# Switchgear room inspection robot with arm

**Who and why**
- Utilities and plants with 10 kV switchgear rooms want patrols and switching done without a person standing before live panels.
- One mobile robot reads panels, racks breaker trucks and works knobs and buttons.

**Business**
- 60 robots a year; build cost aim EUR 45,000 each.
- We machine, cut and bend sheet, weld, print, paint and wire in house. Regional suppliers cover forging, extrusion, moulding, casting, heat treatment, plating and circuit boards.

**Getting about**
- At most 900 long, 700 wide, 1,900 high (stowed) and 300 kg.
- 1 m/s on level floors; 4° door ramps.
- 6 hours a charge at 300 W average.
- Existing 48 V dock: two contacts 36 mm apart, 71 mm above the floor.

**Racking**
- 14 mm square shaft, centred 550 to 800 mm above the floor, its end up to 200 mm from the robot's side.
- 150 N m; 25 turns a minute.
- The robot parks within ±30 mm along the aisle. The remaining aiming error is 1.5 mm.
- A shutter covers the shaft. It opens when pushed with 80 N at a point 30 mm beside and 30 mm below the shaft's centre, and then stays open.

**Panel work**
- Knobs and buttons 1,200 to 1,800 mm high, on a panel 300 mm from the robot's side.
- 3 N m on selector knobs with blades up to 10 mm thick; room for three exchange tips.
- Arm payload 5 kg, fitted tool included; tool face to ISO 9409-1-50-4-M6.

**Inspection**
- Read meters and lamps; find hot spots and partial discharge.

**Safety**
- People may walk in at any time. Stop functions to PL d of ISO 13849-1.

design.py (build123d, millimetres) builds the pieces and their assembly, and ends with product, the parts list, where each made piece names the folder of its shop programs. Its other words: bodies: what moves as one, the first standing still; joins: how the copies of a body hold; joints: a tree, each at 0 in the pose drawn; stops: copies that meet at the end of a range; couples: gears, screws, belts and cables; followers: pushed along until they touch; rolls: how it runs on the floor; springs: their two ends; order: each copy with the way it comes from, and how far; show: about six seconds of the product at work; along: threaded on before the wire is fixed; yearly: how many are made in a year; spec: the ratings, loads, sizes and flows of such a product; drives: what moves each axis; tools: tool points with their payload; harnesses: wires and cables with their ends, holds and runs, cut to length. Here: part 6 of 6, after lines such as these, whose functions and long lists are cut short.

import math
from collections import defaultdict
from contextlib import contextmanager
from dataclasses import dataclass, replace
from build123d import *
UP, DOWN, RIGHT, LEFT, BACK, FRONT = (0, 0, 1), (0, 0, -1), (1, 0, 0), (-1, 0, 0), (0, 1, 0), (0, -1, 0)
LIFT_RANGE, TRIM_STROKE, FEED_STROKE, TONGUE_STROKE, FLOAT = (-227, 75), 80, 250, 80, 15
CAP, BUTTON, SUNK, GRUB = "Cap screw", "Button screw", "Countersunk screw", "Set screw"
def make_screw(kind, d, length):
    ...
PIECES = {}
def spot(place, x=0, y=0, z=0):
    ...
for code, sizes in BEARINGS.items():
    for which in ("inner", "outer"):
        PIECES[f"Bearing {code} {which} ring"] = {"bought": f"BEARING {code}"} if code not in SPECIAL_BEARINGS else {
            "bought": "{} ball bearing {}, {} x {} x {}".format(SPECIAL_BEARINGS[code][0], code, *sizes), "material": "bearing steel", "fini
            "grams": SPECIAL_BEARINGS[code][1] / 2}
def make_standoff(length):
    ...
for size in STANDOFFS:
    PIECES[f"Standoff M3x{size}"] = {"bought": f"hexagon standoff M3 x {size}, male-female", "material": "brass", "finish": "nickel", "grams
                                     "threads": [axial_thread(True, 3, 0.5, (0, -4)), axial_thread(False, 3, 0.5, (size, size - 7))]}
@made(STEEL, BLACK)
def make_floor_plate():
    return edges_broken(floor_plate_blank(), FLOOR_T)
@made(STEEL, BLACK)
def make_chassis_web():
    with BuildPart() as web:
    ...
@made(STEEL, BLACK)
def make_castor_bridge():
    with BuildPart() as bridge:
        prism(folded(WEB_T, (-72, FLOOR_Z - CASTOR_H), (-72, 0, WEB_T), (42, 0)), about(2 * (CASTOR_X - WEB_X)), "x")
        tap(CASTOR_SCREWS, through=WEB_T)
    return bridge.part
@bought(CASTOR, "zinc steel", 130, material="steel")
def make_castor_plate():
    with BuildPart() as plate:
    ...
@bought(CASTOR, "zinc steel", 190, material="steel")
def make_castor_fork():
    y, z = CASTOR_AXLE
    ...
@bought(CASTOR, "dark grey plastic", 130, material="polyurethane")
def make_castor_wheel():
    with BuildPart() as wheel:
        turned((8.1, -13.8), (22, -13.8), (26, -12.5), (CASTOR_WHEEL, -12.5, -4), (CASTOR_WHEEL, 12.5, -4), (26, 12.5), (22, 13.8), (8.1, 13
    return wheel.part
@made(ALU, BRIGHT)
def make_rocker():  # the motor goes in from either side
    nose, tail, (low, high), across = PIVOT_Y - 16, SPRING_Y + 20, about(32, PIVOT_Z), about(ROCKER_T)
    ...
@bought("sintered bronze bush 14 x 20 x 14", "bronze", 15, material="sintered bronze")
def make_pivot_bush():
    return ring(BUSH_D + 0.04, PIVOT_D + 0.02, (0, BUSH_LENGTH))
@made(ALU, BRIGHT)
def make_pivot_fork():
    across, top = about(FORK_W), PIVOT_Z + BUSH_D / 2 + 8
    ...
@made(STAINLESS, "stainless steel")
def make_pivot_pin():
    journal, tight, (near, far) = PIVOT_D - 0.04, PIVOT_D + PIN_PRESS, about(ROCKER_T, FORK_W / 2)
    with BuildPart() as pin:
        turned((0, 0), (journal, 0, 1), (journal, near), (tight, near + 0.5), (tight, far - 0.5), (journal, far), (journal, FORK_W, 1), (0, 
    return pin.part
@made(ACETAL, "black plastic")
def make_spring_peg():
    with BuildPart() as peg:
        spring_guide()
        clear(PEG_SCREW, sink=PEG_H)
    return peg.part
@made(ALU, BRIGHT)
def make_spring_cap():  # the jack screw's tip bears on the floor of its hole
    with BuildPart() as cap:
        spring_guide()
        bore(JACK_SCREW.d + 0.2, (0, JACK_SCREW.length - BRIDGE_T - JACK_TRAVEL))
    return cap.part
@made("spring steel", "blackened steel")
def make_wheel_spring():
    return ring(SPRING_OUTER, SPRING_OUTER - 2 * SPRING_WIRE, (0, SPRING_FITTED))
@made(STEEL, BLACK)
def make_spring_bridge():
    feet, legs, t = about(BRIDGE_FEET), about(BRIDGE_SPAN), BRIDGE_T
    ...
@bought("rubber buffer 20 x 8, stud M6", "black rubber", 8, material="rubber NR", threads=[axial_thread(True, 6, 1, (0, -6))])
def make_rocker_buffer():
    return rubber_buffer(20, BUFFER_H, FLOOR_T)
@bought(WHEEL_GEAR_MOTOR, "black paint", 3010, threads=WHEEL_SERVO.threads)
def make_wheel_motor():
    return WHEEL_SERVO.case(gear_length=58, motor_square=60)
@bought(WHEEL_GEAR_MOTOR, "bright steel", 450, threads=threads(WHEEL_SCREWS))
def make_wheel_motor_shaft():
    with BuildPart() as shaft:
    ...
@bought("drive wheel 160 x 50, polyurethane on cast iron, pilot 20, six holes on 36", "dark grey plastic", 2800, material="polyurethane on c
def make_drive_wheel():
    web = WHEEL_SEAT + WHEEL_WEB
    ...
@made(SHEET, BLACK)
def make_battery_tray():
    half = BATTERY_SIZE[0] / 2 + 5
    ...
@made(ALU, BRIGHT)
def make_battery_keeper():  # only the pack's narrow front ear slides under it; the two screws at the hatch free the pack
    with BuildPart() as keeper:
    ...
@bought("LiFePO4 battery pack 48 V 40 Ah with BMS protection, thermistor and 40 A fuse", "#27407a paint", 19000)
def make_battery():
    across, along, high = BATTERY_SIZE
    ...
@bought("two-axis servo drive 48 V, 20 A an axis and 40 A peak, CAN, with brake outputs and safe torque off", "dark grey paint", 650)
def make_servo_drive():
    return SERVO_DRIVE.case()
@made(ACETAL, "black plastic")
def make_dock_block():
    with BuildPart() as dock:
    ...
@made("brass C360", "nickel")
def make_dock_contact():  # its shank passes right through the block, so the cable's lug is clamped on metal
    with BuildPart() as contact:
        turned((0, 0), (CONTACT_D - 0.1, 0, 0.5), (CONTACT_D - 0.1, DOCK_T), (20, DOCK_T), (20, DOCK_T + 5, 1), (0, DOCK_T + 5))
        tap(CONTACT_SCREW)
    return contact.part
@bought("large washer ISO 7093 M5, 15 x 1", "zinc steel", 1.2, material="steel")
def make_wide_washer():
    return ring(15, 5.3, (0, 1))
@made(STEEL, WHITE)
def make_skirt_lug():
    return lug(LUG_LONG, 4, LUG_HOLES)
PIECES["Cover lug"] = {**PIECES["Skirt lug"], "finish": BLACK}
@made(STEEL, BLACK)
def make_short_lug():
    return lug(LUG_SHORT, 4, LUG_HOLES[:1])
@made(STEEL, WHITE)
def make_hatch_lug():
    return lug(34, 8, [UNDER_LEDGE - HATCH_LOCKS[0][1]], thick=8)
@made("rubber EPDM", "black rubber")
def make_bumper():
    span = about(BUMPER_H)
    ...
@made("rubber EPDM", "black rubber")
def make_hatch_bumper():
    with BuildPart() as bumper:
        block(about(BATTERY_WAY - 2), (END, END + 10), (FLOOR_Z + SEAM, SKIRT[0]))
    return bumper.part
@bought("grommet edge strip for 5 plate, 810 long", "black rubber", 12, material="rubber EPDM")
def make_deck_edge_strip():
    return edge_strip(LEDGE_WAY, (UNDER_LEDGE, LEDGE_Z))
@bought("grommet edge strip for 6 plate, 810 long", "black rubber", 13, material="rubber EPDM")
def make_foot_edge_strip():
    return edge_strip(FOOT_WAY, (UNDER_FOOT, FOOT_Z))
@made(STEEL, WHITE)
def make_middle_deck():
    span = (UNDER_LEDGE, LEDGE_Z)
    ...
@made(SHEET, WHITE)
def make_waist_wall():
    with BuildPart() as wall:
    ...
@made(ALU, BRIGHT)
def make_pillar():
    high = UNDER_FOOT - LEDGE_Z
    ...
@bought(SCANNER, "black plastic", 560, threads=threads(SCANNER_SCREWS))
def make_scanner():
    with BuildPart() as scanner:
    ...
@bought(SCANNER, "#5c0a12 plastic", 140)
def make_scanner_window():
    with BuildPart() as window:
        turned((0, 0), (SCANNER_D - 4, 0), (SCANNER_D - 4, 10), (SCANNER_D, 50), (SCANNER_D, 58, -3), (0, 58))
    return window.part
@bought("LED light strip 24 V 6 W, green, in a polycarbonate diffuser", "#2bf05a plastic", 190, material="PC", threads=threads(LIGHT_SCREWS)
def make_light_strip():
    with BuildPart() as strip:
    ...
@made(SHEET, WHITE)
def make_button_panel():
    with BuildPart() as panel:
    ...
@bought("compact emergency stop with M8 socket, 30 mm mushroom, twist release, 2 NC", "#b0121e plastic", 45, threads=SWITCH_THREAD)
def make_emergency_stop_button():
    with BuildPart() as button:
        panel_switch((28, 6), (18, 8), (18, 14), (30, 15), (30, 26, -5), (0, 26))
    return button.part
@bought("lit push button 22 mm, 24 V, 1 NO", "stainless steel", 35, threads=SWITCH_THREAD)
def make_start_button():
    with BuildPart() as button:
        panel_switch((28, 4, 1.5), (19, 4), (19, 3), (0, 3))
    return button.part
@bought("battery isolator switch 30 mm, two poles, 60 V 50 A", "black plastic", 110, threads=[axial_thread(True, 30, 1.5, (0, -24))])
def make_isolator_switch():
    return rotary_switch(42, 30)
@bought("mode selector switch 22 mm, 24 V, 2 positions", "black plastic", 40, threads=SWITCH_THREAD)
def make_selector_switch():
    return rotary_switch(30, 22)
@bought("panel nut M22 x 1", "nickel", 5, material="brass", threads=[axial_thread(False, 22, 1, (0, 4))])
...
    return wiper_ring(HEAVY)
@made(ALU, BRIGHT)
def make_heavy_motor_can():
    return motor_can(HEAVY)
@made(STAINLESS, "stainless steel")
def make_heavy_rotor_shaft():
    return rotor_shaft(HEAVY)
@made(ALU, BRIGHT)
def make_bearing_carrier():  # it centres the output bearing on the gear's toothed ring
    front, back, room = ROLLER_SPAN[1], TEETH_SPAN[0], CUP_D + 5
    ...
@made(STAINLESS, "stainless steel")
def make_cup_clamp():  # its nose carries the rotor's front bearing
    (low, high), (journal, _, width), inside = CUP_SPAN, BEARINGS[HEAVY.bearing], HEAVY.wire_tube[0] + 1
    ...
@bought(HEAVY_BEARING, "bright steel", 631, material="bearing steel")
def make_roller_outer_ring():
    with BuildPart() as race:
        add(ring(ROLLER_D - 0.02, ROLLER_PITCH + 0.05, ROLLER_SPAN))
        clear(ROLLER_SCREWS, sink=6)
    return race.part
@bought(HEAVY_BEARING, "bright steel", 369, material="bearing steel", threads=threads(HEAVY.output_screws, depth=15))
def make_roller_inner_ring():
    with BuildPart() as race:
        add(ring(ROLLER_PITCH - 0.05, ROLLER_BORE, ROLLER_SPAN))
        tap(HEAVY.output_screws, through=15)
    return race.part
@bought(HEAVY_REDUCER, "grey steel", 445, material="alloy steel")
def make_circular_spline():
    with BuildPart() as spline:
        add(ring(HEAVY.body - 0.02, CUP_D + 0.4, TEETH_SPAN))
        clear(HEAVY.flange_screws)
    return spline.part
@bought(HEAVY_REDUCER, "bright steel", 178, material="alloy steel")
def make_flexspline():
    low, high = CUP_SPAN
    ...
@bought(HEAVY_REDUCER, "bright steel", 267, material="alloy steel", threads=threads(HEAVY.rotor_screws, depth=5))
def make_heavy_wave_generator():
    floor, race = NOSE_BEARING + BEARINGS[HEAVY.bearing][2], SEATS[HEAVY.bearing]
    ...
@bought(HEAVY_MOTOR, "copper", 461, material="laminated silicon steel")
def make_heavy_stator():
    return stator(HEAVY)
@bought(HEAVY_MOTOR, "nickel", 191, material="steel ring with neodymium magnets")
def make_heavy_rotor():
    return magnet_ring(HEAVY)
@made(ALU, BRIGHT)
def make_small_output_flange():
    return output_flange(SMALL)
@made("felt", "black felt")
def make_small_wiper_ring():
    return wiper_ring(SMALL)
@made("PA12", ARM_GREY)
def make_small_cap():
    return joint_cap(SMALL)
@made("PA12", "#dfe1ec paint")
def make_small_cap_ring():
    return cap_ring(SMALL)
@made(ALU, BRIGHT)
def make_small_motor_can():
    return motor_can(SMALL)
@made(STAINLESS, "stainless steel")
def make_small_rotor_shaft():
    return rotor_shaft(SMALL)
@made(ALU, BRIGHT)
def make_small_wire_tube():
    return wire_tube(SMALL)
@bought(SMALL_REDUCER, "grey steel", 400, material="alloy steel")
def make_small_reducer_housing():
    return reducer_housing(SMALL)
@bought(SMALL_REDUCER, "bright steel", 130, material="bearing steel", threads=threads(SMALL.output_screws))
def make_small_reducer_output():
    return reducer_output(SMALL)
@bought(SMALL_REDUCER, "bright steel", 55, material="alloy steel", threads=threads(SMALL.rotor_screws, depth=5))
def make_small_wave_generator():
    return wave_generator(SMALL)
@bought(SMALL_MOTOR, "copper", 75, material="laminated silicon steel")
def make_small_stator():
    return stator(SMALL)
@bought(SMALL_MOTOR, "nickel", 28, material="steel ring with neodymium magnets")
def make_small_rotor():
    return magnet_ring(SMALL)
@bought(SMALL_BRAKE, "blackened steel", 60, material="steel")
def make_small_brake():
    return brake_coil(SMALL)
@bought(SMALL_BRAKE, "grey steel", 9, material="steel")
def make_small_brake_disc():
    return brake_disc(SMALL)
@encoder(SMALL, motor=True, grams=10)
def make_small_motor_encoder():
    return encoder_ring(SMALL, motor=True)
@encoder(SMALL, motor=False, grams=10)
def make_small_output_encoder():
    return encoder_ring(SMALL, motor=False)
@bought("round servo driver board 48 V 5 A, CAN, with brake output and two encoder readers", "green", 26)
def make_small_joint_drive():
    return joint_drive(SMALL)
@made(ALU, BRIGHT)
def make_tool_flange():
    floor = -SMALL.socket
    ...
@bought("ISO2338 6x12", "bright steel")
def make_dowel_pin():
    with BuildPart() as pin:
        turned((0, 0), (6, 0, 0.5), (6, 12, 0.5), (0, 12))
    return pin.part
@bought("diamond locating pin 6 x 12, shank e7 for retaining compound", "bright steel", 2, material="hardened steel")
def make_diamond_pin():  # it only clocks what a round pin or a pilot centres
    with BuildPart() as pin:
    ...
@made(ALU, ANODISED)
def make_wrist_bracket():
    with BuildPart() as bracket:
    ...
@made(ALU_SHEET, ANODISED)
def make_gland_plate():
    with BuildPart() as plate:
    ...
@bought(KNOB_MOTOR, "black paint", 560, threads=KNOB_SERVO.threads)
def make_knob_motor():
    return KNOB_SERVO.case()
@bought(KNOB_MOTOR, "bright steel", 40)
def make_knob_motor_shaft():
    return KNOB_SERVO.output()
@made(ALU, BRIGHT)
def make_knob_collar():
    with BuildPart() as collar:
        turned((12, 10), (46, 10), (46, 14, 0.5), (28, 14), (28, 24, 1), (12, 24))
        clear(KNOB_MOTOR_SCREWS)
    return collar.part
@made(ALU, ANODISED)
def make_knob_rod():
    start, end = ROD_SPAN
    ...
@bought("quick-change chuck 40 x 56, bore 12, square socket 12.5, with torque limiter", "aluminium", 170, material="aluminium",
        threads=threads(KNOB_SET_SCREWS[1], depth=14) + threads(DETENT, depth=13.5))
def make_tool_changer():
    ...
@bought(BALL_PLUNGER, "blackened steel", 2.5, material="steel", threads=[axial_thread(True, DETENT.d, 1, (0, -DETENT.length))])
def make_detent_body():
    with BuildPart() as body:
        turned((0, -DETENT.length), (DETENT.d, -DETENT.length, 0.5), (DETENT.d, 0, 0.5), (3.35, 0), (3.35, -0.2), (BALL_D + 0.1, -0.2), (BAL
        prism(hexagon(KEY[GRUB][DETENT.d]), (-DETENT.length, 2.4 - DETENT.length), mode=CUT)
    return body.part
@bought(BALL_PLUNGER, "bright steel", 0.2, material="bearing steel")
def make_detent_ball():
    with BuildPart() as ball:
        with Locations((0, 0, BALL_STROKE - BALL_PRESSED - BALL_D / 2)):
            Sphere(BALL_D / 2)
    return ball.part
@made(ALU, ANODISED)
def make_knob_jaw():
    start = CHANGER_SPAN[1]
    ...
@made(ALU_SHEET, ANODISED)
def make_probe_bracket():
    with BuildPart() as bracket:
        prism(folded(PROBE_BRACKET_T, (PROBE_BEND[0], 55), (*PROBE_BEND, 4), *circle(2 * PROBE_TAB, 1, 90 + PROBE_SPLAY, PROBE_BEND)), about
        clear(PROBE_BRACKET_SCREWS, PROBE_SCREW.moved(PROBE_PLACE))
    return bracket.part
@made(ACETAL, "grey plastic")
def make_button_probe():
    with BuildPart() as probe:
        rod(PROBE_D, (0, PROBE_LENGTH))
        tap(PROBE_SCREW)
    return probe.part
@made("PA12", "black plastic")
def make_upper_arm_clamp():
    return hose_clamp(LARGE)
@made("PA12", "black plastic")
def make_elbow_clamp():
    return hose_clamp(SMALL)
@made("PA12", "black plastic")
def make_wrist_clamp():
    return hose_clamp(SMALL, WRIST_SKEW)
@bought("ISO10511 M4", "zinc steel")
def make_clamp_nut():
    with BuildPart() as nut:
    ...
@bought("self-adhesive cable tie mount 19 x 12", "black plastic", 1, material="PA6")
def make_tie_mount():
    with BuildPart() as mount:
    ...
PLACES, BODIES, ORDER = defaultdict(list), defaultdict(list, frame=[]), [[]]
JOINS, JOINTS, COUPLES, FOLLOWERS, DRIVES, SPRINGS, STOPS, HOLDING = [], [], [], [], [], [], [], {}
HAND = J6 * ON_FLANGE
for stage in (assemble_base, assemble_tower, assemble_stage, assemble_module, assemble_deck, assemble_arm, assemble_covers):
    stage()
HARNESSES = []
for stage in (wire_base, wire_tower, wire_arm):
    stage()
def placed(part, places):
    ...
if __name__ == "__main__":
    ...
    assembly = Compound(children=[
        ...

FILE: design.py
        *placed(make_screw(GRUB, 3, 4), PLACES["Set screw M3x4"]),  # Set screw M3x4
        *placed(make_screw(GRUB, 4, 6), PLACES["Set screw M4x6"]),  # Set screw M4x6
        *placed(make_screw(GRUB, 5, 8), PLACES["Set screw M5x8"]),  # Set screw M5x8
        *placed(make_standoff(12), PLACES["Standoff M3x12"]),  # Standoff M3x12
        *placed(make_standoff(18), PLACES["Standoff M3x18"]),  # Standoff M3x18
        *placed(make_standoff(25), PLACES["Standoff M3x25"]),  # Standoff M3x25
        *placed(make_standoff(30), PLACES["Standoff M3x30"]),  # Standoff M3x30
    ])

product = {
    "name": "Switchgear room inspection robot with arm",
    "yearly": 60,
    "pieces": PIECES,
    "bodies": BODIES,
    "joins": JOINS,
    "joints": JOINTS,
    "stops": STOPS,
    "couples": COUPLES,
    "followers": FOLLOWERS,
    "springs": SPRINGS,
    "drives": DRIVES,
    "rolls": {"along": BACK, "wheels": [["right wheel", "Drive wheel-1"], ["left wheel", "Drive wheel-2"],
                                        *[[f"castor wheel {k}", f"Castor wheel-{k}"] for k in (1, 2, 3, 4)]]},
    "tools": [{"on": "Tool flange-1", "at": spot(HAND), "payload_kg": 5}],  # the arm's rating, which includes the 1.6 kg wrist tool
    "harnesses": HARNESSES,
    "order": ORDER[0],
    "show": [
        {"move": {"roll": 400, "pan": -40, "tilt": -20}, "seconds": 1.5},
        {"move": {"lift": -180, "trim": 40}, "seconds": 1},
        {"move": {"feed": 170, "tongue": TONGUE_STROKE - TONGUE_OUT}, "seconds": 0.7},
        {"move": {"feed": 220, "tongue": -TONGUE_OUT}, "seconds": 0.5},
        {"move": {"spindle": 720}, "seconds": 1.5, "steady": True},
        {"move": {"J2": -40, "J3": 55, "feed": 0, "tongue": 0}, "seconds": 1},
        {"move": {"J1": 90, "J2": -65, "J3": 70, "J4": 20, "J5": 80, "J6": 15}, "seconds": 1.5},
        {"move": {"knob": 90}, "seconds": 0.5},
    ],
    "spec": {"grams": 250000, "volts": 48, "watts": 300, "run_hours": 6},
}
